We sell garden tools through DIY stores and want to add a four-wheeled dump cart, pulled by hand, for home owners.
They will use it for soil, mulch and firewood, and today they make several trips with a wheelbarrow.

1. We expect to sell 100,000 carts a year, as a kit that the customer puts together at home with ordinary hand tools.
2. It carries 270 kg spread over the tray, at walking pace, on lawns and paths with slopes of up to 15 %. The front wheels will now and then be pulled against a kerb.
3. The tray holds at least 55 litres, level with the rim.
4. It empties by tipping, away from the person at the handle. The tray must reach at least 60° from level. One person should be able to tip out 135 kg.
5. The tray stays locked down while the cart is pulled. One hand frees it with a pull of less than 50 N, and it locks again when the tray is pushed down.
6. The wheels take the tyre that we already stock as a spare: 4.10/3.50-4 with inner tube, 254 mm across and 80 mm wide, on a 100 mm bead seat, at 2 bar. It is rated at 135 kg.
7. The front wheels steer at least 30° each way without rubbing on anything.
8. The cart passes a 600 mm garden gate. The loading edge is no more than 550 mm above the ground.
9. The handle reaches down to the ground and folds upright for storage. The cart then takes up no more than 1.1 m of floor length.
10. The empty cart weighs no more than 18 kg, so that one person can lift it into a car.
11. It lives outdoors, in rain, sun and wet soil.

**Design reasoning**

**What the cart has to withstand**

- Standing: 272 kg is 2,670 N. Spread evenly over the floor it puts 54 % on the front axle, 715 N a wheel. Heaped to the rim its centre moves back, and the rear wheels carry 690 N each. The tyre is rated at about 1,320 N.
- Towing: cart and load weigh about 2,850 N. A 15 % slope plus rolling drag on a firm path needs about 500 N.
- Kerb: I allow 1,000 N backwards at the front axle.
- Tipping: about 550 N upwards at the tray's nose (decision 3).

**Decisions**

1. **The tray is part of the chassis.** The rear axle bolts to the tray and the front axle to a short frame, and the two hinge together. A full-length chassis would need rails 152 mm longer and a third cross member, about 0.8 kg more steel against a tight 18 kg.

2. **Tray in polypropylene, 3.5 mm thick, 2.7 mm near the rim.** It weighs about 3 kg; 1 mm sheet steel would weigh about 7 kg. The floor lies at 290 mm, 36 mm above the tyres, so they can steer beneath it. Five hollow ribs, 18 mm high, stiffen the floor without thick sections and run out through the rear wall. I estimate 16 MPa at the outer ribs under full load, against a short-term yield of about 25 MPa.

3. **Tipping about the rear axle.** The hinge sits 152 mm ahead of the axle and 180 mm above it. As the nose rises, the hinge moves up and back and the axles draw together, with all wheels on the ground. At 75.5° the rear rim reaches the ground. The axles are then 266 mm apart, which leaves 12 mm between straight 254 mm tyres. The load's centre is 271 mm ahead of the axle and the lifting loop 708 mm, so 136 kg needs 1,334 × 271/708 = 510 N, plus about 35 N for the tray. Moving the axle 100 mm forward would cut the load's part to 375 N, but the rear rim would then reach the ground at about 63°, hardly past the 60° asked. To tip 135 kg it has to move all the same (check 4).

4. **A shouldered bush at each hinge.** The lock nut clamps the bush through the tray wall onto a steel washer, and the rail turns on the bush, not on a thread. Towing and floor load put about 320 N on each, and a kerb about 500 N: 500/(13.7 × 4.4) = 8.3 MPa on the plastic.

5. **Each front wheel swivels on its own kingpin.** A single pivoting axle is simpler, but at 40° of lock its wheels stand only 149 mm from the centre line; on kingpins at ±105 mm they stand 174 mm away. The tongue drives a tie bar and two 70 mm steering arms as a parallelogram. Both wheels turn equally, so they scrub a little, which is acceptable at walking pace. A lobe on the tie bar meets the cross plate at 40°.

6. **Front axle.** A 25 × 2 mm tube hoop carries the kingpins. A wheel load of 715 N at 90 mm gives 64 Nm, or 164 MPa in the 15.875 mm kingpin under its collar. If the cross plate took no share, 715 N at 128 mm would bend the hoop with 92 Nm, or 297 MPa beside the 12.5 mm holes for its sleeves (decision 7), so it is S355. On uneven ground one wheel can carry half the load, 1,335 N, or 306 MPa in the kingpin; the pins and both hoops must still be sized for that. The hoop's two screws lie in one line, so alone they would let it rock. A 42 × 4 mm support arm runs from the post's foot to the middle cross member. It carries about 790 N when towing and 2,030 N at the kerb.

7. **Rear axle.** A 25 × 1.5 mm hoop carries a 15.875 mm bar. The wheel's 690 N at 70 mm from the middle of the hoop's leg gives 123 MPa in the bar. Two flat struts run forward to the floor and stop the hoop folding about its own line of bolts. Each bolt through a hoop clamps a 12 × 1.5 mm sleeve. On the bare tube it could only be drawn snug, about 6 Nm here and 9 Nm at the front, and a customer's spanner can't gauge that. At 12 Nm the sleeve carries 7,500 N, or 152 MPa. Here it reaches up through the floor to the steel washer, or the hoop would be drawn into the plastic. Beside the sleeves' holes the hoop has to take at most 690 N at 47 mm on level ground, or 128 MPa.

8. **The latch is also the lifting loop.** The ends of a 10 mm rod stand in two holes in the front cross member. Two springs of 0.54 N/mm, squeezed 26.5 mm at full travel, give 29 N. The rod ends and the member's flange both lean 22°, so pressing the nose down pushes the rod forward until it drops in. Lifting with 550 N bends each leg over 62 mm: 174 MPa, in S355.

9. **Handle.** A 16 × 2 mm tube, 740 mm from bolt to grip, is bent into a loop. It swings 103°, from the ground to just past upright, where it rests on the tray's rim.

**Making 100,000 a year**

- Tray: injection moulded, with draft, even walls and side cores for the wall holes.
- Rails, cross members, struts, support arm, clevis and lock plates: progressive dies, with inside bend radii of one sheet thickness.
- Cross plate, steering arms, tie bar, spring bar, large and thick washers: blanked and pierced in one stroke.
- Hoops, handle and release loop: bent tube or rod; all but the handle are then drilled. The loop's ends are ground to the ramp angle.
- Post, tongue, knuckles, spacers and sleeves: sawn from stock; all but the spacers and sleeves are drilled.
- Kingpins, tongue pin, stub axles and hinge bushes: cold headed in C10C, which welds without preheat.
- Rim halves: drawn from 1.5 mm sheet, then pierced. Hubs are turned to seat the bearings.
- Rear axle: bar cut to length, chamfered and cross-drilled. Latch springs: coiled from stainless wire. Grip: cut from slit foam tube.
- Welded steelwork is powder coated after welding, with journals, bearing seats and threads masked.
- Bought: tyres with tubes, flanged 16 × 35 × 11 bearings, and standard bolts, nuts, washers and pins.

**Putting it together**

1. Weld and coat the frame, both hoops, knuckles, lock plates, inner rims with their hubs, and handle.
2. Fit the tongue, cross plate, knuckles and tie bar to the front hoop, then the frame on top, with a sleeve on each hoop screw.
3. Load the lock with its spring bar, springs, loop and pins.
4. Bolt the rear hoop, with a sleeve on each bolt, and the struts to the tray, then the lock.
5. Offer up the front axle and frame, and close the two hinges.
6. Build the wheels and fit each with spacer, washer and split pin.
7. Bolt on the handle.

Steps 1 and 3, the steering in step 2 and the building of the wheels are done before packing.

The twelve tray bolts have square necks held in 32 × 24 mm steel washers. At the hoop and strut bolts, the ribs keep these from turning. The two at the hoop are 6 mm thick and hold the whole neck, which would otherwise stand on the sleeve.

**Check against the brief**

1. Kit: met but for one tool. The steering, lock and wheels are supplied ready built, and the customer needs 13 mm spanners, pliers and a size 4 cross-head screwdriver, which few homes have and the kit must include.
2. 270 kg, slopes and kerbs: missed on slopes and not yet met on uneven ground (decision 6), otherwise calculated only; to be tested. The 500 N needed on a 15 % path, and more on grass, is more than one person can keep up, and the cart has no brake. Downhill it pushes with up to 2,850 × 0.148 = 420 N, so the rear wheels need a brake that can be eased on while walking and comes on fully when the grip is let go, tested on wet grass and while tipping, when the braked wheels turn with the tray. I ask the buyer whether two people may pull it uphill. The floor will creep if it is left fully loaded for days. Its 16 MPa must be checked against the grade's creep and hot-sun strength, and the ribs deepened if it fails.
3. Volume: met, about 62 litres.
4. Tip angle: met, 75.5°, away from the handle. With the wheels steered between about 8° and 33° the tyres touch from about 71°, so dump with them straight. One person tipping 135 kg: missed. It takes about 545 N; one arm at 200 N tips about 44 kg. This is the price of sharing the load evenly between the axles. The rear axle must move 110 mm forward, the hinges 20 mm to keep the rails off the rear tyres, and the loop take two hands: 1,334 × 161/598 + 35 = 394 N. The tray then tips to about 62°. Two arms at 200 N have only 6 N to spare, so this must be tried with 135 kg, and the rear axle's higher load recalculated. So must the floor's stress, as 144 mm of it would then overhang the hoop instead of 34 mm. Some soil stays on the rear wall's steps and is raked out, and the tray has no prop.
5. Latch pull: met by calculation, 29 N at the stop, though the tray is already free after about 8 mm of the 14 mm travel. Staying locked over bumps: to be tested. Relocking: to be tested. I estimate 35 N at a friction of 0.31 and 85 N at 0.45, and it would jam from 0.55, which worn, bare steel can reach, so the ramp must be steeper.
6. Tyres: met in size, 254 × 80 mm on a 100 mm bead seat, and on level ground, with 715 N. The 1,335 N of uneven ground is over the rating, so I ask the buyer for the tyre's limit at walking pace.
7. Steering: met, 40° each way. The tyres' tops pass at least 2.9 mm below the cross members and lock, their sides 32 mm from the cross plate. Nothing centres it.
8. Gate and loading edge: met, 507 mm wide (under 550 mm at full lock) and 495 mm high.
9. Handle and storage: met, 995 mm long with the handle up. Sideways, the handle yields at 355 × 275/721 = 135 N on the grip, so it must not be used as a lever. A user can pull that hard at full lock, so it needs a stronger tube.
10. Mass: missed, at an estimated 18.3 kg. The brake and the stronger parts add to it, so I ask the buyer what weight is acceptable.
11. Outdoors: to be tested. The tray is UV-stabilised, the steel is coated or plated, except the masked journals, seats and threads, which still need rust protection, and hoops, post and handle drain. The tray has no drain hole, so rain must be tipped out until the floor gets drain holes.

The model below doesn't yet have the brake, the moves of axle and hinges, the two-handed loop, the steeper ramp, the stronger handle, kingpins and hoops, the rust protection of bare steel or the drain holes. These hold up its release, as do the buyer's answers on uphill pulling, tyres and weight.

design.py (build123d, millimetres) builds the pieces and their assembly, and ends with product, the parts list, where each made piece names the folder of its shop programs. Its other words: bodies: what moves as one, the first standing still; joins: how the copies of a body hold; joints: a tree, each at 0 in the pose drawn; after: joints that move first; holds_by: the pair that keeps a setting, or hand, or load; flexible: thin and springy; stops: copies that meet at the end of a range; loops: pins that close a linkage; rolls: how it runs on the floor; springs: their two ends; order: each copy with the way it comes from, and how far; show: about six seconds of the product at work; set: formed after fitting; along: threaded on before the wire is fixed; carries: the load of its use; yearly: how many are made in a year; spec: the ratings, loads, sizes and flows of such a product. Part 1 of 2:

FILE: design.py
"""Garden dump cart. x runs forward from the front axle; the cart stands on its wheels, handle upright, tray latched."""
from functools import cache
from math import asin, atan2, cos, degrees, hypot, radians, sin, tan

from build123d import *


# Layout
WHEELBASE, TRACK, TYRE_D = 560, 390, 254
AXLE_Z, FLOOR_Z, LEDGE_Z = TYRE_D / 2, 290, 320
HINGE_X, WALL_BOLT_Z = -408, 307
TIP, STEER, LATCH_TRAVEL = 75.5, 40, 14
PLAY, KINGPIN_PLAY = 0.5, 0.8  # end play of the greased pivots; at the steering arms it is set by the lock nut
BOLT_HOLE, PIVOT_HOLE, PIN_HOLE = 9, 8.5, 16.5
SLEEVE_D, SLEEVE_WALL, SLEEVE_HOLE = 12, 1.5, 12.5  # the bolts through the tongue clamp a sleeve, on which it turns; those through the hoops clamp one that saves the tube from being crushed

# Tray. A row is its outside at one height: z, front, rear, half width, front radius, rear radius, blend radius.
WALL, TOP_WALL, DRAFT = 3.5, 2.7, 1  # the wall thins along its third step
NOSE_X, FLOOR_HALF = 74, 170
LEAN = (LEDGE_Z - FLOOR_Z) * tan(radians(DRAFT))
TRAY_ROWS = [
    (FLOOR_Z, NOSE_X, -594, FLOOR_HALF, 14, 22, 0),
    (LEDGE_Z, NOSE_X + LEAN, -616, FLOOR_HALF + LEAN, 14, 40, 1.5),
    (LEDGE_Z, 83, -626, 183, 24, 52, 5),
    (353, 90, -660, 188, 30, 76, 1.5),
    (353, 101, -692, 197, 42, 104, 5),
    (434, 134, -712, 206, 56, 140, 1.5),
    (434, 145, -732, 217, 66, 156, 5),
    (492, 158, -754, 226, 70, 176, 4),
    (492, 171, -770, 243, 82, 192, 4),
    (482, 179, -779, 252, 90, 201, 0),
]
RIB_PITCH, RIB_W, RIB_H, RIB_TAPER, RIB_R, FLOOR_R = 52, 20, 18, 15, 2.5, 1.5  # corrugated floor
RIB_REAR, RIB_FRONTS = -640, (110, 28, 110, 28, 110)  # they run out through the end walls; two stop short of the lock's bolts
VALLEY_Y = 1.5 * RIB_PITCH
NECK_HOLE, NECK_R = 8.5, 0.8  # square, for DIN 603 M8 carriage bolts
SEAT_L, SEAT_W, SEAT_R = 32, 24, 4  # the large washers hold the bolts' square necks, and ribs or floor keep them from turning
THICK_SEAT = 6  # at the rear hoop the washer holds the whole neck, clear of the sleeve
BOSS_D, BOSS_HOLE, BOSS_Y = 20, 14, FLOOR_HALF + 1.2  # round the hinge's hole

# Frame
SHEET, FLAT, PLATE = 2.5, 3, 4  # strip thicknesses; bends have one thickness of inside radius
RAIL_Y, RAIL_FLANGE, RAIL_NOSE_R, RAIL_EYE_R, RAIL_RELIEF = BOSS_Y + PLAY, 22, 14, 12.5, 20
BUSH_SPIGOT, BUSH_D, BUSH_HOLE, BUSH_FLANGE, BUSH_LIP = BOSS_HOLE - 0.3, 17, 17.5, 22, 2  # the hinge's shouldered washer
BUSH_RECESS, BUSH_RECESS_L = 11.5, 3  # clears the bolt's neck
CROSS_HALF, CROSS_FRONT, CROSS_BACK, CROSS_DROP, CROSS_END_DROP, CROSS_TAPER_Y = 177, 17, -20, 31, 13, 90
RAMP = 22  # the front member's flange and the latch's ends lean so far off the vertical, and slide on each other dry
MIDDLE_X, MIDDLE_W, MIDDLE_EAR = -129, 50, 21
CHANNEL_X, CHANNEL_DROP, CHANNEL_END_DROP, CHANNEL_TAPER_Y = 33, 28, 6, 35  # flanges of the middle member
CHANNEL_HALF = RAIL_Y + SHEET  # their tips are welded under the rails and peep out beside the ears
SUPPORT_BOLT_Y, SUPPORT_BOLT_DROP = 10, 20
SCREW_Y, SINK_D, SINK_HOLE = RIB_PITCH, 14.5, 9  # seats of DIN 965 M8 screws, whose heads lie under two ribs

# Hoops and rear axle
TUBE_D, TUBE_WALL, REAR_WALL, HOOP_R = 25, 2, 1.5, 38
REAR_HOOP_Z = FLOOR_Z - TUBE_D / 2
FRONT_HOOP_Z = REAR_HOOP_Z - FLAT
REAR_LEG_Y, REAR_LEG_PAST = 125, 18
AXLE_D = 15.875  # 5/8 in bar, in 16 mm bearings
AXLE_HOLE = 16.25
AXLE_END, SPLIT_HOLE = 7, 4  # ISO 1234 split pin 4 x 25
STRUT_Y = REAR_LEG_Y + TUBE_D / 2
STRUT_EYE, STRUT_EYE_R, STRUT_TURN, STRUT_RUN = 22, 16, 11, 160
STRUT_FOOT, STRUT_FOOT_W, STRUT_TOP = 60, 38, 40
STRUT_BOLT_X = (-339, -373)

# Steering
KINGPIN_Y, ARM_L, ARM_W, LINK_W, CROSS_PLATE_W = 105, 70, 32, 26, 36
BLOCK, BLOCK_H, BLOCK_BORE = 25, 32, 16
ARM_Z = AXLE_Z + BLOCK_H / 2
CROSS_PLATE_Z = ARM_Z + PLATE + 3  # on an M16 thrust washer
TIE_Z = ARM_Z + PLATE + 1.6  # on an M8 washer
LOBE, LOBE_R = ARM_L * cos(radians(STEER)) - CROSS_PLATE_W / 2, 8  # meets the cross plate at full lock
COLLAR_LAND, COLLAR_H, SPIGOT_H, SPIGOT_PLAY = 2, 4, 8, 0.2
THREAD_D, THREAD_PITCH, THREAD_L = 12, 1.75, 20
KINGPIN_Z = CROSS_PLATE_Z + FLAT
KINGPIN_L = KINGPIN_Z - (AXLE_Z - BLOCK_H / 2) + KINGPIN_PLAY
STUB_COLLAR_D, STUB_ROOT_D, STUB_PILOT_D, STUB_PILOT_L, STUB_SOCKET = 25, 20, 12, 4, 12.2

# Tongue, post and support arm
TONGUE_W, TONGUE_H, TONGUE_WALL, TONGUE_R, TONGUE_L, TONGUE_TAIL = 40, 20, 2, 3, 199, 20
TONGUE_NOSE, TONGUE_BEVEL, HANDLE_DROP = 11, 10, 1.5  # a low bolt and a slanted end let the clevis sit close over the tongue
TONGUE_Z = KINGPIN_Z + PLAY + TONGUE_H / 2
HANDLE_Z = TONGUE_Z - HANDLE_DROP
SUPPORT_Z = TONGUE_Z + TONGUE_H / 2 + PLAY
TONGUE_SLEEVE_L = SUPPORT_Z - TIE_Z - PLATE
SUPPORT_W, SUPPORT_KNEE, SUPPORT_END = 42, 16, 11
SUPPORT_RUN, SUPPORT_RISE = -SUPPORT_KNEE - MIDDLE_X - CHANNEL_X, FLOOR_Z - SHEET / 2 - SUPPORT_Z - PLATE / 2
SUPPORT_LEAN = degrees(atan2(SUPPORT_RUN, SUPPORT_RISE) + asin((SHEET + PLATE) / 2 / hypot(SUPPORT_RUN, SUPPORT_RISE)))  # straight from the post to the middle member's flange
TONGUE_PIN_Z = SUPPORT_Z + PLATE
TONGUE_PIN_L = TONGUE_PIN_Z - CROSS_PLATE_Z
POST_D, VENT_D, VENT_Z = 22, 4, SPIGOT_H + 3  # post and hoop drain above the pins' spigots
POST_Z = TONGUE_PIN_Z + COLLAR_H
POST_L = FRONT_HOOP_Z - POST_Z - POST_D / 4

# Handle, from its bolt
HANDLE_D, HANDLE_WALL, HANDLE_R, HANDLE_L = 16, 2, 28, 740
LOOP_HALF, LOOP_FORK, LOOP_ANGLE = 88, 552, 35
LOOP_TAIL, LOOP_SEAM = 14, 0.1  # the tube's end lies against the shaft
GRIP_D, GRIP_L, GRIP_SLIT = 29, 116, 0.5  # the slit lets it onto the closed loop
CLEVIS_W, CLEVIS_GAP, CLEVIS_H, DRAIN_D = 30, TONGUE_W + 1.5, 19, 5  # its back lands on the tongue 12 degrees past upright
HANDLE_SLEEVE_L = CLEVIS_GAP - PLAY  # the bolt draws the clevis onto it

# Latch
LATCH_Z, LATCH_Y, LATCH_D, LATCH_R, LATCH_HOLE, CATCH_HOLE = 270, 60, 10, 15, 11, 15
LATCH_FRONT, LATCH_TIP = 148, CROSS_FRONT - 2  # the ends stand 5 mm behind the flange
LOCK_HALF, LOCK_FRONT, LOCK_DROP, LOCK_FLANGE = 115, 100, 32, 28
LOCK_WALL_Y = 50
LOCK_BACK, LOCK_FLOOR_X = 35, 51
BAR_W, STOP_W, ROLL_PIN_D, ROLL_PIN_L = 20, 96, 3, 16
ROLL_PIN_X = LOCK_BACK + SHEET + ROLL_PIN_D / 2
BAR_X = ROLL_PIN_X + ROLL_PIN_D / 2
STOP_X = BAR_X + SHEET + LATCH_TRAVEL
SPRING_D, SPRING_WIRE, SPRING_COILS, SPRING_FREE = 14, 1.1, 11, 67
SPRING_X = BAR_X + SHEET
SPRING_L = LOCK_FRONT - SHEET - SPRING_X

# Wheel, from the tyre's middle outward. The rim is the 4 in size of a 4.10/3.50-4 tyre.
TYRE_W, TYRE_SHOULDER, TYRE_WALL = 80, (118, 32), 7
BEAD_D, RIM_W, RIM_D, RIM_SHEET, RIM_R = 100, 55, 120, 1.5, 6
RIM_BOLTS, RIM_PCD, WHEEL_TURN = 4, 68, -8
VALVE_AT, VALVE_Z, VALVE_D, VALVE_HOLE = -45, 14.5, 8, 10
BEARING_BORE, BEARING_D, BEARING_W, BEARING_RING, BEARING_FLANGE, BEARING_LIP, BEARING_BALL = 16, 35, 11, 22, 38, 2, 6  # 16 x 35 x 11 flanged wheel bearing
HUB_D, HUB_BORE, HUB_L, HUB_EDGE, HUB_HOLE = 40, BEARING_D - 0.03, 52, 0.4, 40.4  # an N7 seat; the flanges locate the bearings
SPACER_D, SPACER_WALL, SPACER_L, WHEEL_PLAY = 20, 1.5, 18, 1.2
SPACER_Y = STRUT_Y + FLAT
HUB_Y = SPACER_Y + SPACER_L + BEARING_LIP
WHEEL_WASHER_Y = HUB_Y + HUB_L + BEARING_LIP + WHEEL_PLAY
SPLIT_Y = WHEEL_WASHER_Y + 3 + SPLIT_HOLE / 2
STUB_Y = KINGPIN_Y + BLOCK / 2
STUB_L = SPLIT_Y + AXLE_END - STUB_Y

# Washers and lock nuts: ISO 7089 (bore, outside, thickness) and ISO 7040 (thread, across flats, hexagon, height)
WASHER_8, WASHER_12, WASHER_16 = (8.4, 16, 1.6), (13, 24, 2.5), (17, 30, 3)
NUT_8, NUT_12 = (8, 13, 6.8, 9.2), (12, 18, 10.8, 14.4)
SPLIT_D, SPLIT_EYE, SPLIT_BEND, SPLIT_WRAP = 3.6, 7.1, 2.1, 50  # cotter pin: wire, eye, radius and angle of the legs

SIDES = (1, -1)  # left, right
UP = (Align.CENTER, Align.CENTER, Align.MIN)
DOWN = (Align.CENTER, Align.CENTER, Align.MAX)


def strip(points, t, radius=None):
    """The edge view of a bent strip, from the corners of its middle line."""
    with BuildSketch() as section:
        with BuildLine():
            FilletPolyline(points, radius=(radius or t) + t / 2)
        trace(line_width=t)
    return section.sketch


def rounded(corners):
    """A plate's outline from its corners (x, y) or (x, y, radius)."""
    with BuildSketch() as outline:
        with BuildLine():
            Polyline([c[:2] for c in corners], close=True)
        make_face()
        for x, y, r in (c for c in corners if len(c) == 3):
            fillet(outline.vertices().sort_by_distance((x, y, 0))[0], r)
    return outline.sketch


def bent_tube(points, radius, d, wall=0):
    with BuildPart() as tube:
        with BuildLine() as path:
            FilletPolyline(points, radius=radius)
        with BuildSketch(Plane(points[0], z_dir=Vector(points[1]) - Vector(points[0]))):
            Circle(d / 2)
            if wall:
                Circle(d / 2 - wall, mode=Mode.SUBTRACT)
        sweep(path=path.wire())
    return tube.part


def facing(point, way):
    """The place of a round part whose z axis points that way."""
    return Plane(point, x_dir=(0, 1, 0) if abs(way[0]) > 0.5 else (1, 0, 0), z_dir=way).location


# Tray

def tray_rows(deep):
    """The rows of the surface that lies so deep in the full wall; it ends in the rim's lip."""
    rows = []
    for k, (z, front, rear, half, r_front, r_rear, blend) in enumerate(TRAY_ROWS[:-1]):
        low, high = TRAY_ROWS[k - k % 2], TRAY_ROWS[k - k % 2 + 1]
        rise, depth = high[0] - low[0], deep if k < 5 else deep * TOP_WALL / WALL
        a, b, c = (depth * (hypot(rise, run) - run) / rise for run in (high[1] - low[1], low[2] - high[2], high[3] - low[3]))
        rows.append((z + depth, front - a, rear + b, half - c, r_front - c, r_rear - c, blend and blend + (depth if k % 2 or rise < 0 else -depth)))
    z, front, rear, half, r_front, r_rear = (v - u + w for u, v, w in zip(TRAY_ROWS[-2], TRAY_ROWS[-1], rows[-1][:6]))
    out = 0.1 * depth
    lip = [(z - depth, front + out, rear - out, half + out, r_front + out, r_rear + out, 0)] if depth else []
    return rows + [(z, front, rear, half, r_front, r_rear, depth)] + lip


def tray_outline(z, front, rear, half, r_front, r_rear):
    """Sides and corners in turn."""
    left = [(front, half - r_front), (front - r_front, half), (rear + r_rear, half), (rear, half - r_rear)]
    points = [Vector(x, y, z) for x, y in left + [(x, -y) for x, y in left[::-1]]]
    return [Edge.make_line(a, b) if k % 2 else Edge.make_tangent_arc(a, a - points[k - 1], b) for k, (a, b) in enumerate(zip(points, points[1:] + points[:1]))]


def tray_loft(rows):
    """A ruled body through the rows, with flat ledges and sides, conical corners and blended steps."""
    outlines = [tray_outline(*row[:6]) for row in rows]
    skin = [Face(Wire(outlines[0])), Face(Wire(outlines[-1]))]
    for a, b in zip(outlines, outlines[1:]):
        if abs((a[0] @ 0).Z - (b[0] @ 0).Z) < 1e-6:
            small, large = sorted((Wire(a), Wire(b)), key=lambda wire: wire.length)
            skin.append(Face(large, [small]))
        else:
            skin += [Face(Wire.make_polygon([p @ 0, p @ 1, q @ 1, q @ 0])) if k % 2 else Face.make_surface_from_curves(p, q) for k, (p, q) in enumerate(zip(a, b))]
    with BuildPart() as body:
        add(Solid(Shell(skin)).fix())
        for outline, (*_, blend) in zip(outlines, rows):
            if blend:
                fillet([e for e in body.edges() if any((e @ 0.5 - o @ 0.5).length < 0.01 for o in outline)], blend)
    return body.part


def tray_ribs(depth):
    """What lies under the corrugated floor, out to that depth in the wall."""
    grow = depth * (1 - sin(radians(RIB_TAPER))) / cos(radians(RIB_TAPER))
    with BuildPart() as ribs:
        with BuildSketch(Plane.XY.offset(FLOOR_Z + depth)):
            for place, front in zip(GridLocations(0, RIB_PITCH, 1, len(RIB_FRONTS)), RIB_FRONTS):
                with Locations(Pos((front + RIB_REAR) / 2, 0) * place):
                    SlotOverall(front - RIB_REAR + 2 * grow, RIB_W + 2 * grow)
        extrude(amount=RIB_H, taper=RIB_TAPER)
        fillet(ribs.edges().group_by(Axis.Z)[-1], RIB_R + depth)
    return ribs.part


def corrugated(body, ribs, mode, depth):
    """The body with the ribs in its floor at that depth, blended into the end walls and the floor."""
    floor = FLOOR_Z + depth
    with BuildPart() as tub:
        add(body)
        add(ribs, mode=mode)
        fillet(tub.edges(Select.NEW).filter_by_position(Axis.Z, floor + RIB_R, LEDGE_Z), RIB_R + WALL - depth)
        fillet(tub.faces().filter_by(Plane.XY).filter_by_position(Axis.Z, floor - 0.01, floor + 0.01).edges(), FLOOR_R + WALL - depth)
    return tub.part


WALL_X = NOSE_X + (WALL_BOLT_Z - FLOOR_Z) * tan(radians(DRAFT))
BOSS_L = BOSS_Y - (FLOOR_HALF + WALL_X - NOSE_X) + WALL + SEAT_W / 2 * tan(radians(DRAFT))  # to the large washer on the leaning wall
INTO_NOSE = (-cos(radians(DRAFT)), 0, sin(radians(DRAFT)))
# The twelve bolts: where each leaves the tray's outside, pointing inward
LOCK_WALL_BOLTS = [facing((WALL_X, s * LOCK_WALL_Y, WALL_BOLT_Z), INTO_NOSE) for s in SIDES]
HINGE_BOLTS = [facing((HINGE_X, s * BOSS_Y, WALL_BOLT_Z), (0, -s, 0)) for s in SIDES]
LOCK_FLOOR_BOLTS = [Pos(LOCK_FLOOR_X, s * VALLEY_Y, FLOOR_Z) for s in SIDES]
STRUT_BOLTS = [Pos(x, s * VALLEY_Y, FLOOR_Z) for s in SIDES for x in STRUT_BOLT_X]
HOOP_BOLTS = [Pos(-WHEELBASE, s * VALLEY_Y, FLOOR_Z) for s in SIDES]


def neck_core(reach=1.5 * WALL):
    with BuildPart() as core:
        with BuildSketch():
            RectangleRounded(NECK_HOLE, NECK_HOLE, NECK_R)
        extrude(amount=reach, both=True)
    return core.part


@cache
def tray_shell():
    blank, inner_ribs = tray_loft(tray_rows(0) + tray_rows(WALL)[::-1]), tray_ribs(WALL) & tray_loft([(*row[:6], 0) for row in tray_rows(WALL / 2)[:2]])
    with BuildPart() as shell:
        add(corrugated(corrugated(blank, inner_ribs, Mode.ADD, WALL), tray_ribs(0), Mode.SUBTRACT, 0))
        with Locations(HINGE_BOLTS):
            Cylinder(BOSS_D / 2, WALL, align=UP)
        with Locations(LOCK_FLOOR_BOLTS + STRUT_BOLTS):
            add(neck_core(), mode=Mode.SUBTRACT)
        with Locations(HOOP_BOLTS):
            Cylinder(SLEEVE_HOLE / 2, 3 * WALL, mode=Mode.SUBTRACT)
    return shell.part


def make_tray():
    with BuildPart() as tray:
        add(tray_shell())
        with Locations(LOCK_WALL_BOLTS):
            add(neck_core(), mode=Mode.SUBTRACT)
        with Locations(HINGE_BOLTS):
            Hole(BOSS_HOLE / 2, 2 * WALL)
    return tray.part


def neck_washer(t):
    with BuildPart() as washer:
        with BuildSketch():
            RectangleRounded(SEAT_L, SEAT_W, SEAT_R)
            RectangleRounded(NECK_HOLE, NECK_HOLE, NECK_R, mode=Mode.SUBTRACT)
        extrude(amount=t)
    return washer.part


def make_large_washer():
    return neck_washer(SHEET)


def make_thick_washer():
    return neck_washer(THICK_SEAT)


BUSH_L = RAIL_Y + SHEET + PLAY - BOSS_Y + BUSH_LIP
BUSH_OUTSIDE = [(BUSH_FLANGE / 2, -BUSH_L), (BUSH_FLANGE / 2, BUSH_LIP - BUSH_L), (BUSH_D / 2, BUSH_LIP - BUSH_L), (BUSH_D / 2, 0), (BUSH_SPIGOT / 2, 0), (BUSH_SPIGOT / 2, BOSS_L),
                (BUSH_RECESS / 2, BOSS_L), (BUSH_RECESS / 2, BOSS_L - BUSH_RECESS_L)]


def make_hinge_bush():
    """From its shoulder on the tray's boss. The bolt draws its spigot onto the large washer, with the wall between the two; the rail turns on its middle step."""
    return turned([(PIVOT_HOLE / 2, -BUSH_L), *BUSH_OUTSIDE, (PIVOT_HOLE / 2, BOSS_L - BUSH_RECESS_L)])


# Frame

def make_left_rail():
    """From the foot of its inner face, under the hinge."""
    nose, high, eye = NOSE_X - HINGE_X, LEDGE_Z - FLOOR_Z, WALL_BOLT_Z - FLOOR_Z
    neck = high - 3 * SHEET
    with BuildPart() as rail:
        with BuildSketch(Plane.YZ.offset(RAIL_RELIEF)):
            add(strip([(SHEET / 2, 0), (SHEET / 2, high - SHEET / 2), (RAIL_FLANGE, high - SHEET / 2)], SHEET))
        extrude(amount=nose - RAIL_RELIEF)
        for end, radius in ((-1, RAIL_NOSE_R), (0, 2 * SHEET)):
            fillet(rail.edges().filter_by(Axis.Z).group_by(Axis.Y)[-1].sort_by(Axis.X)[end], radius)
        with BuildSketch(Plane.XZ):
            add(rounded([(RAIL_RELIEF, 0), (RAIL_RELIEF, neck), (0, neck), (0, eye), (-RAIL_EYE_R, eye), (-RAIL_EYE_R, 0, RAIL_EYE_R)]))
            with Locations((0, eye)):
                Circle(RAIL_EYE_R)
                Circle(BUSH_HOLE / 2, mode=Mode.SUBTRACT)
        extrude(amount=-SHEET)
        with BuildSketch(Plane.XZ):  # notch for the bend of the middle member
            with Locations((MIDDLE_X - HINGE_X, 0)):
                RectangleRounded(MIDDLE_W + SHEET, 2 * SHEET, SHEET / 2)
        extrude(amount=-SHEET, mode=Mode.SUBTRACT)
    return rail.part


def make_right_rail():
    return mirror(make_left_rail(), Plane.XZ)


def flange_plane(x, t, lean):
    """The middle of a flange that hangs from a member's top and leans forward: from the bend's corner, with y up the flange."""
    return Plane((x, 0, -t / 2), x_dir=(0, 1, 0), z_dir=(cos(radians(lean)), 0, sin(radians(lean))))


def flanged(plane, t, back, half, end_drop, taper_y, drop):
    """A member's top, from its back edge, with the bend and the tapered flange in that plane."""
    turn = plane.z_dir.get_angle(Vector(0, 0, 1))
    setback = 1.5 * t * tan(radians(turn / 2))
    side, crease = [(half, -setback), (half, -end_drop, t / 2), (taper_y, -drop / plane.y_dir.Z, 20)], plane.origin.X - setback
    with BuildPart() as member:
        with Locations((back, 0, 0)):
            Box(crease - back, 2 * half, t, align=(Align.MIN, Align.CENTER, Align.MAX))
        revolve(member.faces().sort_by(Axis.X)[-1], Axis((crease, 0, -2 * t), (0, 1, 0)), turn)
        with BuildSketch(plane):
            add(rounded(side + [(-c[0], *c[1:]) for c in side[::-1]]))
        extrude(amount=t / 2, both=True)
    return member.part


CATCH, CHANNEL_FRONT = flange_plane(CROSS_FRONT, FLAT, RAMP), flange_plane(CHANNEL_X, SHEET, SUPPORT_LEAN)
SUPPORT_FACE = Pos(MIDDLE_X, 0, FLOOR_Z) * CHANNEL_FRONT.location * Pos(0, -SUPPORT_BOLT_DROP, SHEET / 2)

SUPPORT_BOLTS = [SUPPORT_FACE * Pos(s * SUPPORT_BOLT_Y, 0) for s in SIDES]


def make_front_member():
    """An angle whose flange is the latch's ramp and catch."""
    with BuildPart() as member:
        add(flanged(CATCH, FLAT, CROSS_BACK, CROSS_HALF, CROSS_END_DROP, CROSS_TAPER_Y, CROSS_DROP))  # the flange tapers to clear the steered tyres
        with Locations([CATCH.location * Pos(s * LATCH_Y, (LATCH_Z - FLOOR_Z + FLAT / 2) / CATCH.y_dir.Z) for s in SIDES]):
            Hole(CATCH_HOLE / 2, FLAT)
        with GridLocations(0, 2 * SCREW_Y, 1, 2):
            CounterSinkHole(SINK_HOLE / 2, SINK_D / 2, FLAT, counter_sink_angle=90)
    return member.part

def make_middle_member():
    """A channel under the floor, with ears that lap the rails. Its front flange lies in line with the support arm."""
    y, z, taper = RAIL_Y + 1.5 * SHEET, -SHEET / 2, (CHANNEL_HALF, CHANNEL_END_DROP, CHANNEL_TAPER_Y, CHANNEL_DROP)
    with BuildPart() as member:
        add(flanged(CHANNEL_FRONT, SHEET, 0, *taper))
        add(flanged(flange_plane(CHANNEL_X, SHEET, 0), SHEET, 0, *taper), rotation=(0, 0, 180))
        with BuildSketch():  # room for the ears and their reliefs
            with GridLocations(0, 2 * CHANNEL_HALF, 1, 2):
                RectangleRounded(MIDDLE_W + 2 * SHEET, 4 * SHEET, SHEET / 2)
        extrude(amount=-SHEET, mode=Mode.SUBTRACT)
        with BuildSketch(Plane.YZ):
            add(strip([(-y, MIDDLE_EAR), (-y, z), (y, z), (y, MIDDLE_EAR)], SHEET))
        extrude(amount=MIDDLE_W / 2, both=True)
        fillet(member.edges().filter_by(Axis.Y).group_by(Axis.Z)[-1], FLAT)
        with Locations([Pos(-MIDDLE_X, 0, -FLOOR_Z) * place for place in SUPPORT_BOLTS]):
            Hole(BOLT_HOLE / 2, 2 * SHEET)
    return member.part


# Rear axle

def hoop_path(leg_y, drop):
    return [(0, -leg_y, -drop), (0, -leg_y, 0), (0, leg_y, 0), (0, leg_y, -drop)]


REAR_HOOP_PATH = hoop_path(REAR_LEG_Y, REAR_HOOP_Z - AXLE_Z + REAR_LEG_PAST)
FRONT_HOOP_PATH = hoop_path(KINGPIN_Y, FRONT_HOOP_Z - KINGPIN_Z - COLLAR_H)


def make_rear_hoop():
    """The legs stay open below, to drain what runs in at the bolts."""
    with BuildPart() as hoop:
        add(bent_tube(REAR_HOOP_PATH, HOOP_R, TUBE_D, REAR_WALL))
        with GridLocations(0, 2 * VALLEY_Y, 1, 2):
            Cylinder(SLEEVE_HOLE / 2, TUBE_D + 2, mode=Mode.SUBTRACT)
        with Locations(facing((0, 0, AXLE_Z - REAR_HOOP_Z), (0, 1, 0))):
            Hole(AXLE_HOLE / 2)
    return hoop.part


def make_rear_sleeve():
    """Through the hoop and the tray's floor, up to the thick washer."""
    return ring(SLEEVE_D - 2 * SLEEVE_WALL, SLEEVE_D, TUBE_D + WALL)


def make_rear_axle():
    with BuildPart() as axle:
        Cylinder(AXLE_D / 2, 2 * (SPLIT_Y + AXLE_END), rotation=(90, 0, 0))
        chamfer(axle.edges().filter_by(GeomType.CIRCLE), 1)
        with GridLocations(0, 2 * SPLIT_Y, 1, 2):
            Hole(SPLIT_HOLE / 2)
    return axle.part


def make_left_strut():
    """From the middle of its eye's inner face. The web turns inward; the foot is folded over at its top."""
    top = FLOOR_Z - AXLE_Z
    neck, chin, heel, toe = top - 3 * FLAT, top - 5 * FLAT, STRUT_RUN, STRUT_RUN + STRUT_FOOT
    crease = Axis((STRUT_EYE, -FLAT, 0), (0, 0, -1))
    web = Pos(crease.position) * Rot(0, 0, -STRUT_TURN) * Pos(0, FLAT, 0)
    with BuildPart() as strut:
        with BuildSketch(Plane.XZ):
            Circle(STRUT_EYE_R)
            Rectangle(STRUT_EYE, 2 * STRUT_EYE_R, align=(Align.MIN, Align.CENTER))
            Circle(PIN_HOLE / 2, mode=Mode.SUBTRACT)
        extrude(amount=-FLAT)
        revolve(strut.faces().sort_by(Axis.X)[-1], crease, STRUT_TURN)
        with BuildSketch(Plane(web * Plane.XZ.location)):
            add(rounded([(0, STRUT_EYE_R), (0, -STRUT_EYE_R), (heel + STRUT_TOP, chin, 10), (toe, chin, FLAT), (toe, neck), (heel, neck), (heel, chin, FLAT)]))
        extrude(amount=-FLAT)
        with BuildSketch(Plane(web * Plane.YZ.offset(heel).location)):
            add(strip([(FLAT / 2, neck), (FLAT / 2, top - FLAT / 2), (-STRUT_FOOT_W, top - FLAT / 2)], FLAT))
        extrude(amount=STRUT_FOOT)
        fillet(strut.edges().filter_by(Axis.Z).sort_by(Axis.Y)[:2], 2 * FLAT)
        with Locations([(x + WHEELBASE, VALLEY_Y - STRUT_Y, top) for x in STRUT_BOLT_X]):
            Hole(BOLT_HOLE / 2, FLAT)
    return strut.part


def make_right_strut():
    return mirror(make_left_strut(), Plane.XZ)


# Front axle and steering

DRAINS = [(-TUBE_D / 2, y, z + VENT_Z) for _, y, z in FRONT_HOOP_PATH[::3]]


def make_front_hoop():
    with BuildPart() as hoop:
        add(bent_tube(FRONT_HOOP_PATH, HOOP_R, TUBE_D, TUBE_WALL))
        with GridLocations(0, 2 * SCREW_Y, 1, 2):
            Cylinder(SLEEVE_HOLE / 2, TUBE_D + 2, mode=Mode.SUBTRACT)
        with Locations([facing(point, (-1, 0, 0)) for point in DRAINS]):
            Hole(VENT_D / 2, 2 * TUBE_WALL)
    return hoop.part


def make_front_sleeve():
    return ring(SLEEVE_D - 2 * SLEEVE_WALL, SLEEVE_D, TUBE_D)


def make_post():
    with BuildPart() as post:
        Cylinder(POST_D / 2, POST_L, align=UP)
        Hole(POST_D / 2 - TUBE_WALL)
        with Locations(facing((0, 0, FRONT_HOOP_Z - POST_Z), (0, 1, 0))):
            Hole(TUBE_D / 2)  # saddle for the hoop
        with Locations(facing((POST_D / 2, 0, VENT_Z), (1, 0, 0))):
            Hole(VENT_D / 2, 2 * TUBE_WALL)
    return post.part


def pin_profile(tube_d, length, thread_d=THREAD_D):
    """Half a pivot pin, from its collar's underside: spigot for the tube, collar, shank, M12 end."""
    spigot, collar, shank = (tube_d - SPIGOT_PLAY) / 2 - TUBE_WALL, tube_d / 2 + COLLAR_LAND, AXLE_D / 2
    neck, top, tip = (THREAD_D - 0.65 * THREAD_PITCH) / 2, COLLAR_H + SPIGOT_H, -length - THREAD_L
    end = [(neck, -length - THREAD_PITCH), (thread_d / 2, -length - THREAD_PITCH)] if thread_d > 2 * neck else []
    return [(0, top), (spigot - 1, top), (spigot, top - 1), (spigot, COLLAR_H), (collar, COLLAR_H), (collar, 0), (shank, 0), (shank, -length), (neck, -length),
            *end, (thread_d / 2, tip + thread_d / 2 - neck + 0.5), (neck - 0.5, tip), (0, tip)]


def turned(profile):
    with BuildPart() as body:
        with BuildSketch(Plane.XZ):
            add(rounded(profile))
        revolve(axis=Axis.Z)
    return body.part


def make_kingpin():
    return turned(pin_profile(TUBE_D, KINGPIN_L))


def make_tongue_pin():
    return turned(pin_profile(POST_D, TONGUE_PIN_L))


def make_cross_plate():
    with BuildPart() as plate:
        with BuildSketch():
            SlotCenterToCenter(2 * KINGPIN_Y, CROSS_PLATE_W, rotation=90)
            with GridLocations(0, KINGPIN_Y, 1, 3):
                Circle(PIN_HOLE / 2, mode=Mode.SUBTRACT)
        extrude(amount=FLAT)
    return plate.part


def make_knuckle():
    with BuildPart() as block:
        Box(BLOCK, BLOCK, BLOCK_H)
        Hole(BLOCK_BORE / 2)
        with Locations(facing((0, BLOCK / 2, 0), (0, 1, 0))):
            Hole(STUB_SOCKET / 2, BLOCK / 2)
    return block.part


# From the knuckle's face: the pilot in its socket, the thick root that is welded all round, collar and journal
STUB_PROFILE = [(0, -STUB_PILOT_L), (STUB_PILOT_D / 2, -STUB_PILOT_L), (STUB_PILOT_D / 2, 0), (STUB_ROOT_D / 2, 0), (STUB_ROOT_D / 2, STRUT_Y - STUB_Y),
                (STUB_COLLAR_D / 2, STRUT_Y - STUB_Y), (STUB_COLLAR_D / 2, SPACER_Y - STUB_Y), (AXLE_D / 2, SPACER_Y - STUB_Y), (AXLE_D / 2, STUB_L - 1), (AXLE_D / 2 - 1, STUB_L), (0, STUB_L)]


def make_stub_axle():
    with BuildPart() as stub:
        add(turned(STUB_PROFILE))
        with Locations(facing((0, 0, SPLIT_Y - STUB_Y), (0, 1, 0))):
            Hole(SPLIT_HOLE / 2)
    return stub.part


def make_steering_arm():
    with BuildPart() as arm:
        with BuildSketch():
            RectangleRounded(ARM_W, ARM_W, PLATE)
            SlotCenterPoint((ARM_L / 2, 0), (0, 0), ARM_W)
            Circle(PIN_HOLE / 2, mode=Mode.SUBTRACT)
            with Locations((ARM_L, 0)):
                Circle(PIVOT_HOLE / 2, mode=Mode.SUBTRACT)
        extrude(amount=PLATE)
    return arm.part


def make_tie_bar():
    with BuildPart() as bar:
        with BuildSketch() as outline:
            SlotCenterToCenter(2 * KINGPIN_Y, LINK_W, rotation=90)
            SlotCenterPoint(((LOBE_R - LOBE) / 2, 0), (0, 0), 2 * LOBE_R)
            fillet(outline.vertices().filter_by_position(Axis.Y, -LINK_W, LINK_W).group_by(Axis.X)[-1], LOBE_R)
            with GridLocations(0, KINGPIN_Y, 1, 3):
                Circle(PIVOT_HOLE / 2, mode=Mode.SUBTRACT)
        extrude(amount=PLATE)
    return bar.part


def make_tongue():
    with BuildPart() as tongue:
        with BuildSketch(Plane.YZ.offset(-TONGUE_TAIL)):
            RectangleRounded(TONGUE_W, TONGUE_H, TONGUE_R)
            RectangleRounded(TONGUE_W - 2 * TONGUE_WALL, TONGUE_H - 2 * TONGUE_WALL, TONGUE_R - TONGUE_WALL, mode=Mode.SUBTRACT)
        extrude(amount=TONGUE_TAIL + TONGUE_L + 2 * TONGUE_NOSE)
        split(bisect_by=Plane((TONGUE_L + TONGUE_NOSE, 0, 0), z_dir=(-cos(radians(TONGUE_BEVEL)), 0, -sin(radians(TONGUE_BEVEL)))))
        Hole(PIN_HOLE / 2)
        with Locations(Pos(ARM_L, 0, 0), facing((TONGUE_L, 0, -HANDLE_DROP), (0, 1, 0))):
            Hole(SLEEVE_HOLE / 2)
    return tongue.part


def make_support_arm():
    """From the underside of its eye, straight up to lie under the middle member's front flange."""
    here = Pos(0, 0, -SUPPORT_Z)
    end = Plane(here * SUPPORT_FACE * Pos(0, SUPPORT_END, -SHEET - PLATE / 2))
    with BuildPart() as arm:
        with BuildSketch(Plane.XZ):
            add(strip([(0, PLATE / 2), (-SUPPORT_KNEE, PLATE / 2), (end.origin.X, end.origin.Z)], PLATE))
        extrude(amount=SUPPORT_W / 2, both=True)
        fillet(arm.edges().filter_by(Axis(end.origin, end.z_dir)).group_by(Axis.Z)[-1], FLAT)
        Cylinder(SUPPORT_W / 2, PLATE, 180, rotation=(0, 0, -90), align=(Align.CENTER, Align.MIN, Align.MIN))
        Hole(PIN_HOLE / 2)
        with Locations([here * place for place in SUPPORT_BOLTS]):
            Hole(BOLT_HOLE / 2, 2 * PLATE)
    return arm.part


def make_tongue_sleeve():
    return ring(SLEEVE_D - 2 * SLEEVE_WALL, SLEEVE_D, TONGUE_SLEEVE_L)


def make_handle_sleeve():
    return ring(SLEEVE_D - 2 * SLEEVE_WALL, SLEEVE_D, HANDLE_SLEEVE_L)


# Handle

LOOP_KNEE = LOOP_FORK + LOOP_HALF / tan(radians(LOOP_ANGLE))
TAIL_Y = HANDLE_D + LOOP_SEAM
TAIL_Z = LOOP_FORK + TAIL_Y / tan(radians(LOOP_ANGLE))
HANDLE_PATH = [(0, 0, CLEVIS_H), (0, 0, LOOP_FORK), (0, LOOP_HALF, LOOP_KNEE), (0, LOOP_HALF, HANDLE_L), (0, -LOOP_HALF, HANDLE_L),
               (0, -LOOP_HALF, LOOP_KNEE), (0, -TAIL_Y, TAIL_Z), (0, -TAIL_Y, LOOP_FORK - LOOP_TAIL)]


def make_handle():
    return bent_tube(HANDLE_PATH, HANDLE_R, HANDLE_D, HANDLE_WALL)


def make_clevis():
    y, top = (CLEVIS_GAP + PLATE) / 2, CLEVIS_H - PLATE / 2
    with BuildPart() as clevis:
        with BuildSketch(Plane.YZ):
            add(strip([(-y, -CLEVIS_W / 2), (-y, top), (y, top), (y, -CLEVIS_W / 2)], PLATE))
        extrude(amount=CLEVIS_W / 2, both=True)
        with BuildSketch(Plane.XZ):
            SlotCenterPoint((0, CLEVIS_H), (0, 0), CLEVIS_W)
            Circle(PIVOT_HOLE / 2, mode=Mode.SUBTRACT)
        extrude(amount=CLEVIS_GAP, both=True, mode=Mode.INTERSECT)
        Hole(DRAIN_D / 2)  # drains the handle
    return clevis.part


def make_grip():
    """A length of extruded foam tube, slit along its underside."""
    with BuildPart() as grip:
        with BuildSketch(Plane.XZ):
            Circle(GRIP_D / 2)
            Circle(HANDLE_D / 2, mode=Mode.SUBTRACT)
            Rectangle(GRIP_SLIT, GRIP_D, align=(Align.CENTER, Align.MAX), mode=Mode.SUBTRACT)
        extrude(amount=GRIP_L / 2, both=True)
    return grip.part


# Latch

def make_lock_bracket():
    """From the tray's lower front edge. The top flange leans with the tray's wall."""
    face, lean = LOCK_FRONT - NOSE_X - SHEET / 2, tan(radians(DRAFT))
    with BuildPart() as bracket:
        with BuildSketch(Plane.XZ):
            add(strip([(SHEET / 2 + LOCK_FLANGE * lean, LOCK_FLANGE), (SHEET / 2 * (1 + lean), SHEET / 2), (face, SHEET / 2), (face, -LOCK_DROP)], SHEET))
        extrude(amount=LOCK_HALF, both=True)
        corners = bracket.edges().filter_by(lambda e: abs(e.length - SHEET) < 0.01).group_by(Axis.Z)
        fillet(corners[0] + corners[-1], SHEET)
        with Locations([Pos(-NOSE_X, 0, -FLOOR_Z) * place for place in LOCK_WALL_BOLTS]):
            Hole(BOLT_HOLE / 2, 2 * SHEET)
        with Locations([facing((face, s * LATCH_Y, LATCH_Z - FLOOR_Z), (1, 0, 0)) for s in SIDES]):
            Hole(LATCH_HOLE / 2, SHEET)
    return bracket.part


def make_lock_guide():
    """From the tray's lower front edge. The middle tab stops the spring bar."""
    front, back, stop = LOCK_FRONT - NOSE_X - 2 * SHEET, LOCK_BACK - NOSE_X + SHEET / 2, STOP_X - NOSE_X + SHEET / 2
    root = stop - 2.5 * SHEET
    with BuildPart() as guide:
        with BuildSketch(Plane.XZ):
            add(strip([(front, -SHEET / 2), (back, -SHEET / 2), (back, -LOCK_DROP)], SHEET))
        extrude(amount=LOCK_HALF, both=True)
        fillet(guide.edges().filter_by(Axis.X).group_by(Axis.Z)[0] + guide.edges().filter_by(Axis.Z).group_by(Axis.X)[-1], SHEET)
        with BuildSketch():
            with Locations((root, 0)):
                RectangleRounded(2 * (front - root), STOP_W + 4 * SHEET, SHEET / 2, align=(Align.MIN, Align.CENTER))
        extrude(amount=-SHEET, mode=Mode.SUBTRACT)
        with BuildSketch(Plane.XZ):
            add(strip([(root, -SHEET / 2), (stop, -SHEET / 2), (stop, LATCH_Z - FLOOR_Z)], SHEET))
        extrude(amount=STOP_W / 2, both=True)
        with Locations([Pos(-NOSE_X, 0, -FLOOR_Z) * place for place in LOCK_FLOOR_BOLTS]):
            Hole(BOLT_HOLE / 2, SHEET)
        with Locations([facing((back, s * LATCH_Y, LATCH_Z - FLOOR_Z), (1, 0, 0)) for s in SIDES]):
            Hole(LATCH_HOLE / 2, SHEET)
    return guide.part


LATCH_L = LATCH_FRONT - LATCH_TIP
LATCH_PATH = [(-LATCH_L, -LATCH_Y, 0), (0, -LATCH_Y, 0), (0, LATCH_Y, 0), (-LATCH_L, LATCH_Y, 0)]


def make_release_loop():
    with BuildPart() as loop:
        add(bent_tube(LATCH_PATH, LATCH_R, LATCH_D))
        # The ends are bevelled underneath and ride down the cross member's ramp when the nose is pushed down
        split(bisect_by=Plane((-LATCH_L, 0, LATCH_D / 2), z_dir=CATCH.z_dir))
        with Locations((ROLL_PIN_X - LATCH_FRONT, 0, 0)), GridLocations(0, 2 * LATCH_Y, 1, 2):
            Hole(ROLL_PIN_D / 2)
    return loop.part


def make_spring_bar():
    with BuildPart() as bar:
        with BuildSketch():
            SlotCenterToCenter(2 * LATCH_Y, BAR_W)
            with GridLocations(2 * LATCH_Y, 0, 2, 1):
                Circle(LATCH_HOLE / 2, mode=Mode.SUBTRACT)
        extrude(amount=SHEET)
    return bar.part


def ring(bore, outside, height):
    with BuildPart() as body:
        Cylinder(outside / 2, height, align=UP)
        Hole(bore / 2)
    return body.part


def make_latch_spring():
    return ring(SPRING_D - 2 * SPRING_WIRE, SPRING_D, SPRING_L)


# Wheel

def rim_line(inner, outer):
    """The middle line of a rim half's sheet, between two radii."""
    wall, flange = (BEAD_D - RIM_SHEET) / 2, (RIM_W + RIM_SHEET) / 2
    return [(inner, RIM_SHEET / 2), (wall, RIM_SHEET / 2), (wall, flange), (outer, flange)]


def make_inner_rim():
    with BuildPart() as rim:
        with BuildSketch(Plane.XZ):
            add(strip(rim_line(HUB_HOLE / 2, RIM_D / 2), RIM_SHEET, RIM_R))
        revolve(axis=Axis.Z)
        with PolarLocations(RIM_PCD / 2, RIM_BOLTS):
            Hole(PIVOT_HOLE / 2)
    return rim.part


VALVE = Rot(0, 0, VALVE_AT) * facing((BEAD_D / 2, 0, VALVE_Z), (1, 0, 0))


def make_outer_rim():
    with BuildPart() as rim:
        add(make_inner_rim())
        with Locations(VALVE):
            Hole(VALVE_HOLE / 2, RIM_R)
    return rim.part


def make_hub():
    with BuildPart() as hub:
        add(ring(HUB_BORE, HUB_D, HUB_L))
        chamfer(hub.edges().filter_by(GeomType.CIRCLE), HUB_EDGE)
    return hub.part


def make_spacer():
    return ring(SPACER_D - 2 * SPACER_WALL, SPACER_D, SPACER_L)


# Bought parts

def tyre_section(inset):
    """The tyre's outline or, so far inside it, that of the air room, which ends on the rim."""
    (r, z), toe, lip = TYRE_SHOULDER, BEAD_D / 2 - (TYRE_WALL if inset else 0), RIM_D / 2 + 1
    with BuildSketch() as section:
        with BuildLine():
            Polyline((lip, -RIM_W / 2), (toe, -RIM_W / 2), (toe, RIM_W / 2), (lip, RIM_W / 2))
            ThreePointArc((r, -z), (TYRE_D / 2, 0), (r, z))
            for s in (-1, 1):
                ThreePointArc((lip, s * RIM_W / 2), (0.75 * r, s * TYRE_W / 2), (r, s * z))
        make_face()
        fillet(section.vertices().group_by(Axis.X)[-1], 2 * TYRE_WALL)
        if inset:
            offset(amount=-inset)
        else:
            fillet(section.vertices().group_by(Axis.X)[0], RIM_R)
    return section.sketch


def make_tyre():
    with BuildPart() as tyre:
        with BuildSketch(Plane.XZ):
            add(tyre_section(0))
            add(tyre_section(TYRE_WALL), mode=Mode.SUBTRACT)
        revolve(axis=Axis.Z)
    return tyre.part


def make_inner_tube():
    r = BEAD_D / 2
    with BuildPart() as tube:
        with BuildSketch(Plane.XZ):
            add(tyre_section(TYRE_WALL + 0.02))
            add(tyre_section(TYRE_WALL + 1.5), mode=Mode.SUBTRACT)
        revolve(axis=Axis.Z)
        add(Rot(0, 0, VALVE_AT) * bent_tube([(r + 1, 0, VALVE_Z), (r - 9, 0, VALVE_Z), (r - 17, 0, VALVE_Z + 11)], VALVE_D, VALVE_D))  # car valve with its cap
    return tube.part

def make_inner_ring():
    """Of a flanged wheel bearing, from the underside of the flange; a slip fit on the still axle."""
    with BuildPart() as inner:
        with Locations((0, 0, BEARING_LIP - BEARING_W)):
            add(ring(BEARING_BORE, BEARING_RING, BEARING_W))
        with Locations((0, 0, BEARING_LIP - BEARING_W / 2)):
            Torus(BEARING_RING / 2 + 1, BEARING_BALL / 2)
    return inner.part


def make_outer_ring():
    bore, foot, top = BEARING_RING / 2 + 0.1, BEARING_LIP - BEARING_W, BEARING_LIP - 0.5
    with BuildPart() as outer:
        add(turned([(bore, foot), (BEARING_D / 2, foot, 0.5), (BEARING_D / 2, 0), (BEARING_FLANGE / 2, 0), (BEARING_FLANGE / 2, top, 0.5), (bore, top)]))
        with Locations((0, 0, BEARING_LIP - BEARING_W / 2)):
            Torus(BEARING_RING / 2 + 1, BEARING_BALL / 2 + 0.05, mode=Mode.SUBTRACT)
    return outer.part


def hexagon(flats, height):
    r = flats / 2
    with BuildPart() as head:
        with BuildSketch():
            RegularPolygon(r, 6, major_radius=False)
        extrude(amount=height)
        add(turned([(0, 0), (r, 0), (1.2 * r, 0.15 * r), (1.2 * r, height - 0.15 * r), (r, height), (0, height)]), mode=Mode.INTERSECT)
    return head.part

def make_lock_nut(d, flats, height, overall):
    with BuildPart() as nut:
        add(hexagon(flats, height))
        add(turned([(0, height), (0.47 * flats, height), (0.47 * flats, overall, 1), (0, overall)]))
        Hole(d / 2)
    return nut.part


def shank(length):
    return [(4, 0.6 - length), (3.4, -length), (0, -length)]


def make_hex_bolt(length):
    with BuildPart() as bolt:
        add(hexagon(13, 5.3))
        add(turned([(0, 0), (4, 0), *shank(length)]))
    return bolt.part


def make_flange_bolt(length):
    with BuildPart() as bolt:
        add(hexagon(13, 8.1))
        add(turned([(0, 2.3), (6.4, 2.3), (9, 1.2), (9, 0), (4, 0), *shank(length)]))
    return bolt.part


def make_flange_nut():
    """DIN 6926 M8."""
    with BuildPart() as nut:
        add(make_lock_nut(8, 13, 7, 9.4))
        add(turned([(4, 2.3), (6.4, 2.3), (8.95, 1.2), (8.95, 0), (4, 0)]))
    return nut.part


def make_countersunk_screw(length):
    """DIN 965 M8: head 14.5 x 4, cross recess 4; from the top of its cone."""
    rim = 0.75
    with BuildPart() as screw:
        add(turned([(0, rim), (7.25, rim), (7.25, 0), (4, -3.25), *shank(length - rim)]))
        for plane in (Plane.XZ, Plane.YZ):
            with BuildSketch(plane):
                Polygon((-4.3, rim), (-1.5, -3.5), (1.5, -3.5), (4.3, rim), align=None)
            extrude(amount=0.7, both=True, mode=Mode.SUBTRACT)
    return screw.part


def make_carriage_bolt(length):
    """DIN 603 M8: head 20 x 4.5, square neck 8 x 5."""
    dome = (10**2 + 4.5**2) / (2 * 4.5)
    with BuildPart() as bolt:
        with Locations((0, 0, 4.5 - dome)):
            Sphere(dome)
        split(bisect_by=Plane.XY)
        Box(8, 8, 5, align=DOWN)
        add(turned([(0, 0), (3.6, 0), (3.6, -6.25), (4, -6.25), *shank(length)]))
    return bolt.part


def make_roll_pin():
    with BuildPart() as pin:
        Cylinder(ROLL_PIN_D / 2, ROLL_PIN_L)
        chamfer(pin.edges().filter_by(GeomType.CIRCLE), 0.3)
        Hole(ROLL_PIN_D / 2 - 0.6)
        Box(0.36, ROLL_PIN_D, ROLL_PIN_L, align=(Align.CENTER, Align.MAX, Align.CENTER), mode=Mode.SUBTRACT)
    return pin.part


def make_split_pin():
    """From the foot of its eye, with the half-round legs wrapped back round the axle."""
    r, reach = (SPLIT_EYE - SPLIT_D) / 2, (AXLE_D + SPLIT_D) / 2 - SPLIT_BEND + 0.05
    spread = asin(SPLIT_BEND / reach)
    knee = -AXLE_D / 2 - reach * cos(spread)
    with BuildPart() as pin:
        Cylinder(SPLIT_D / 2, -knee, align=DOWN)
        with BuildSketch(Plane.XY.offset(knee)):
            Circle(SPLIT_D / 2)
            split(bisect_by=Plane.YZ.offset(0.04))
        revolve(axis=Axis((SPLIT_BEND, 0, knee), (0, -1, 0)), revolution_arc=90 + degrees(spread))
        revolve(pin.faces().filter_by(GeomType.PLANE).sort_by(Axis.X)[-1], Axis((0, 0, -AXLE_D / 2), (0, -1, 0)), SPLIT_WRAP)
        mirror(about=Plane.YZ)
        with BuildSketch(Plane.XY.offset(SPLIT_EYE / 2 - 0.1)):
            with Locations((r, 0)):
                Circle(SPLIT_D / 2)
            split(bisect_by=Plane.YZ.offset(r + 0.04))
        revolve(axis=Axis((0, 0, SPLIT_EYE / 2 - 0.1), (0, 1, 0)))
        Cylinder(SPLIT_D / 2 - 0.1, 1, align=UP)
    return pin.part


# Places

FLIP = Rot(180, 0, 0)
RIM_X, RIM_Z = TONGUE_L - tray_rows(WALL)[-1][1], tray_rows(WALL)[-1][0] - HANDLE_Z
HANDLE_LEAN = degrees(atan2(RIM_X, RIM_Z) - asin(HANDLE_D / 2 / hypot(RIM_X, RIM_Z)))  # it rests against the tray's rim
HANDLE_SWING = HANDLE_LEAN + 90 + degrees(asin((HANDLE_Z - GRIP_D / 2) / HANDLE_L))  # down to the ground
HANDLE = Pos(TONGUE_L, 0, HANDLE_Z) * Rot(0, -HANDLE_LEAN, 0)
CORNERS = [(x, s) for x in (0, -WHEELBASE) for s in SIDES]


def on_axles(y):
    return [facing((x, s * y, AXLE_Z), (0, s, 0)) for x, s in CORNERS]


WHEELS = [place * Rot(0, 0, WHEEL_TURN) for place in on_axles(TRACK / 2)]
BEARINGS = [place * end for place in on_axles(HUB_Y) for end in (FLIP, Pos(0, 0, HUB_L))]
RIM_BOLT_PLACES = [wheel * place for wheel in WHEELS for place in PolarLocations(RIM_PCD / 2, RIM_BOLTS)]
TRAY_BOLTS = LOCK_WALL_BOLTS + LOCK_FLOOR_BOLTS + STRUT_BOLTS + HINGE_BOLTS + HOOP_BOLTS
TRAY_GRIPS = [SHEET] * 4 + [FLAT] * 4 + [BUSH_L - WASHER_8[2]] * 2 + [TUBE_D] * 2
TRAY_HEADS = [place * Pos(0, 0, seat) for place, seat in zip(TRAY_BOLTS, [WALL] * 8 + [BOSS_L] * 2 + [WALL] * 2)]
TRAY_NUTS = [place * Pos(0, 0, -grip) * FLIP for place, grip in zip(TRAY_BOLTS, TRAY_GRIPS)]
SCREWS = [Pos(0, s * SCREW_Y, FLOOR_Z) for s in SIDES]
FRAME_NUTS = [place * Pos(0, 0, -grip) * FLIP for place, grip in zip(SCREWS + SUPPORT_BOLTS, [FLAT + TUBE_D] * 2 + [SHEET + PLATE] * 2)]
PIVOT_NUTS = [Pos(0, s * KINGPIN_Y, KINGPIN_Z - KINGPIN_L) * FLIP for s in SIDES] + [Pos(0, 0, CROSS_PLATE_Z) * FLIP]
LINK_NUTS = [Pos(ARM_L, s * KINGPIN_Y, ARM_Z - PLAY) * FLIP for s in SIDES] + [Pos(ARM_L, 0, TIE_Z) * FLIP]
HANDLE_BOLT, HANDLE_NUT = (HANDLE * facing((0, s * (CLEVIS_GAP / 2 + PLATE), 0), (0, s, 0)) for s in SIDES)

if __name__ == "__main__":
    washer, pivot_washer, axle_washer = ring(*WASHER_8), ring(*WASHER_12), ring(*WASHER_16)
    nut, large_nut = Pos(0, 0, WASHER_8[2]) * make_lock_nut(*NUT_8), Pos(0, 0, WASHER_12[2]) * make_lock_nut(*NUT_12)

    def each(places, piece):
        return [place * piece for place in places]

    assembly = Compound(children=[
        make_tray(),  # Tray-1
        Pos(HINGE_X, RAIL_Y, FLOOR_Z) * make_left_rail(),  # Left rail-1
        Pos(HINGE_X, -RAIL_Y, FLOOR_Z) * make_right_rail(),  # Right rail-1
        Pos(0, 0, FLOOR_Z) * make_front_member(),  # Front member-1
        Pos(MIDDLE_X, 0, FLOOR_Z) * make_middle_member(),  # Middle member-1
        Pos(-WHEELBASE, 0, REAR_HOOP_Z) * make_rear_hoop(),  # Rear hoop-1
        Pos(-WHEELBASE, 0, AXLE_Z) * make_rear_axle(),  # Rear axle-1
        Pos(-WHEELBASE, STRUT_Y, AXLE_Z) * make_left_strut(),  # Left strut-1
        Pos(-WHEELBASE, -STRUT_Y, AXLE_Z) * make_right_strut(),  # Right strut-1
        Pos(0, 0, FRONT_HOOP_Z) * make_front_hoop(),  # Front hoop-1
        Pos(0, 0, POST_Z) * make_post(),  # Post-1
        *each([Pos(0, s * KINGPIN_Y, KINGPIN_Z) for s in SIDES], make_kingpin()),  # Kingpin
        Pos(0, 0, TONGUE_PIN_Z) * make_tongue_pin(),  # Tongue pin-1
        Pos(0, 0, SUPPORT_Z) * make_support_arm(),  # Support arm-1
        Pos(0, 0, CROSS_PLATE_Z) * make_cross_plate(),  # Cross plate-1
        *each([Pos(0, s * KINGPIN_Y, AXLE_Z) * Rot(0, 0, 90 - 90 * s) for s in SIDES], make_knuckle()),  # Knuckle
        *each(on_axles(STUB_Y)[:2], make_stub_axle()),  # Stub axle
        *each([Pos(0, s * KINGPIN_Y, ARM_Z) for s in SIDES], make_steering_arm()),  # Steering arm
        Pos(ARM_L, 0, TIE_Z) * make_tie_bar(),  # Tie bar-1
        Pos(0, 0, TONGUE_Z) * make_tongue(),  # Tongue-1
        Pos(ARM_L, 0, TIE_Z + PLATE) * make_tongue_sleeve(),  # Tongue sleeve-1
        facing((TONGUE_L, -HANDLE_SLEEVE_L / 2, HANDLE_Z), (0, 1, 0)) * make_handle_sleeve(),  # Handle sleeve-1
        HANDLE * make_clevis(),  # Clevis-1
        HANDLE * make_handle(),  # Handle-1
        HANDLE * Pos(0, 0, HANDLE_L) * make_grip(),  # Grip-1
        Pos(NOSE_X, 0, FLOOR_Z) * make_lock_bracket(),  # Lock bracket-1
        Pos(NOSE_X, 0, FLOOR_Z) * make_lock_guide(),  # Lock guide-1
        Pos(LATCH_FRONT, 0, LATCH_Z) * make_release_loop(),  # Release loop-1
        facing((BAR_X, 0, LATCH_Z), (1, 0, 0)) * make_spring_bar(),  # Spring bar-1
        *each([facing((SPRING_X, s * LATCH_Y, LATCH_Z), (1, 0, 0)) for s in SIDES], make_latch_spring()),  # Latch spring
        *each([Pos(ROLL_PIN_X, s * LATCH_Y, LATCH_Z) for s in SIDES], make_roll_pin()),  # Roll pin
        *each(WHEELS, make_tyre()),  # Tyre
        *each(WHEELS, make_inner_tube()),  # Inner tube
        *each(WHEELS, make_outer_rim()),  # Outer rim
        *each([wheel * FLIP for wheel in WHEELS], make_inner_rim()),  # Inner rim
        *each(on_axles(HUB_Y), make_hub()),  # Hub
        *each(BEARINGS, make_outer_ring()),  # Bearing outer ring
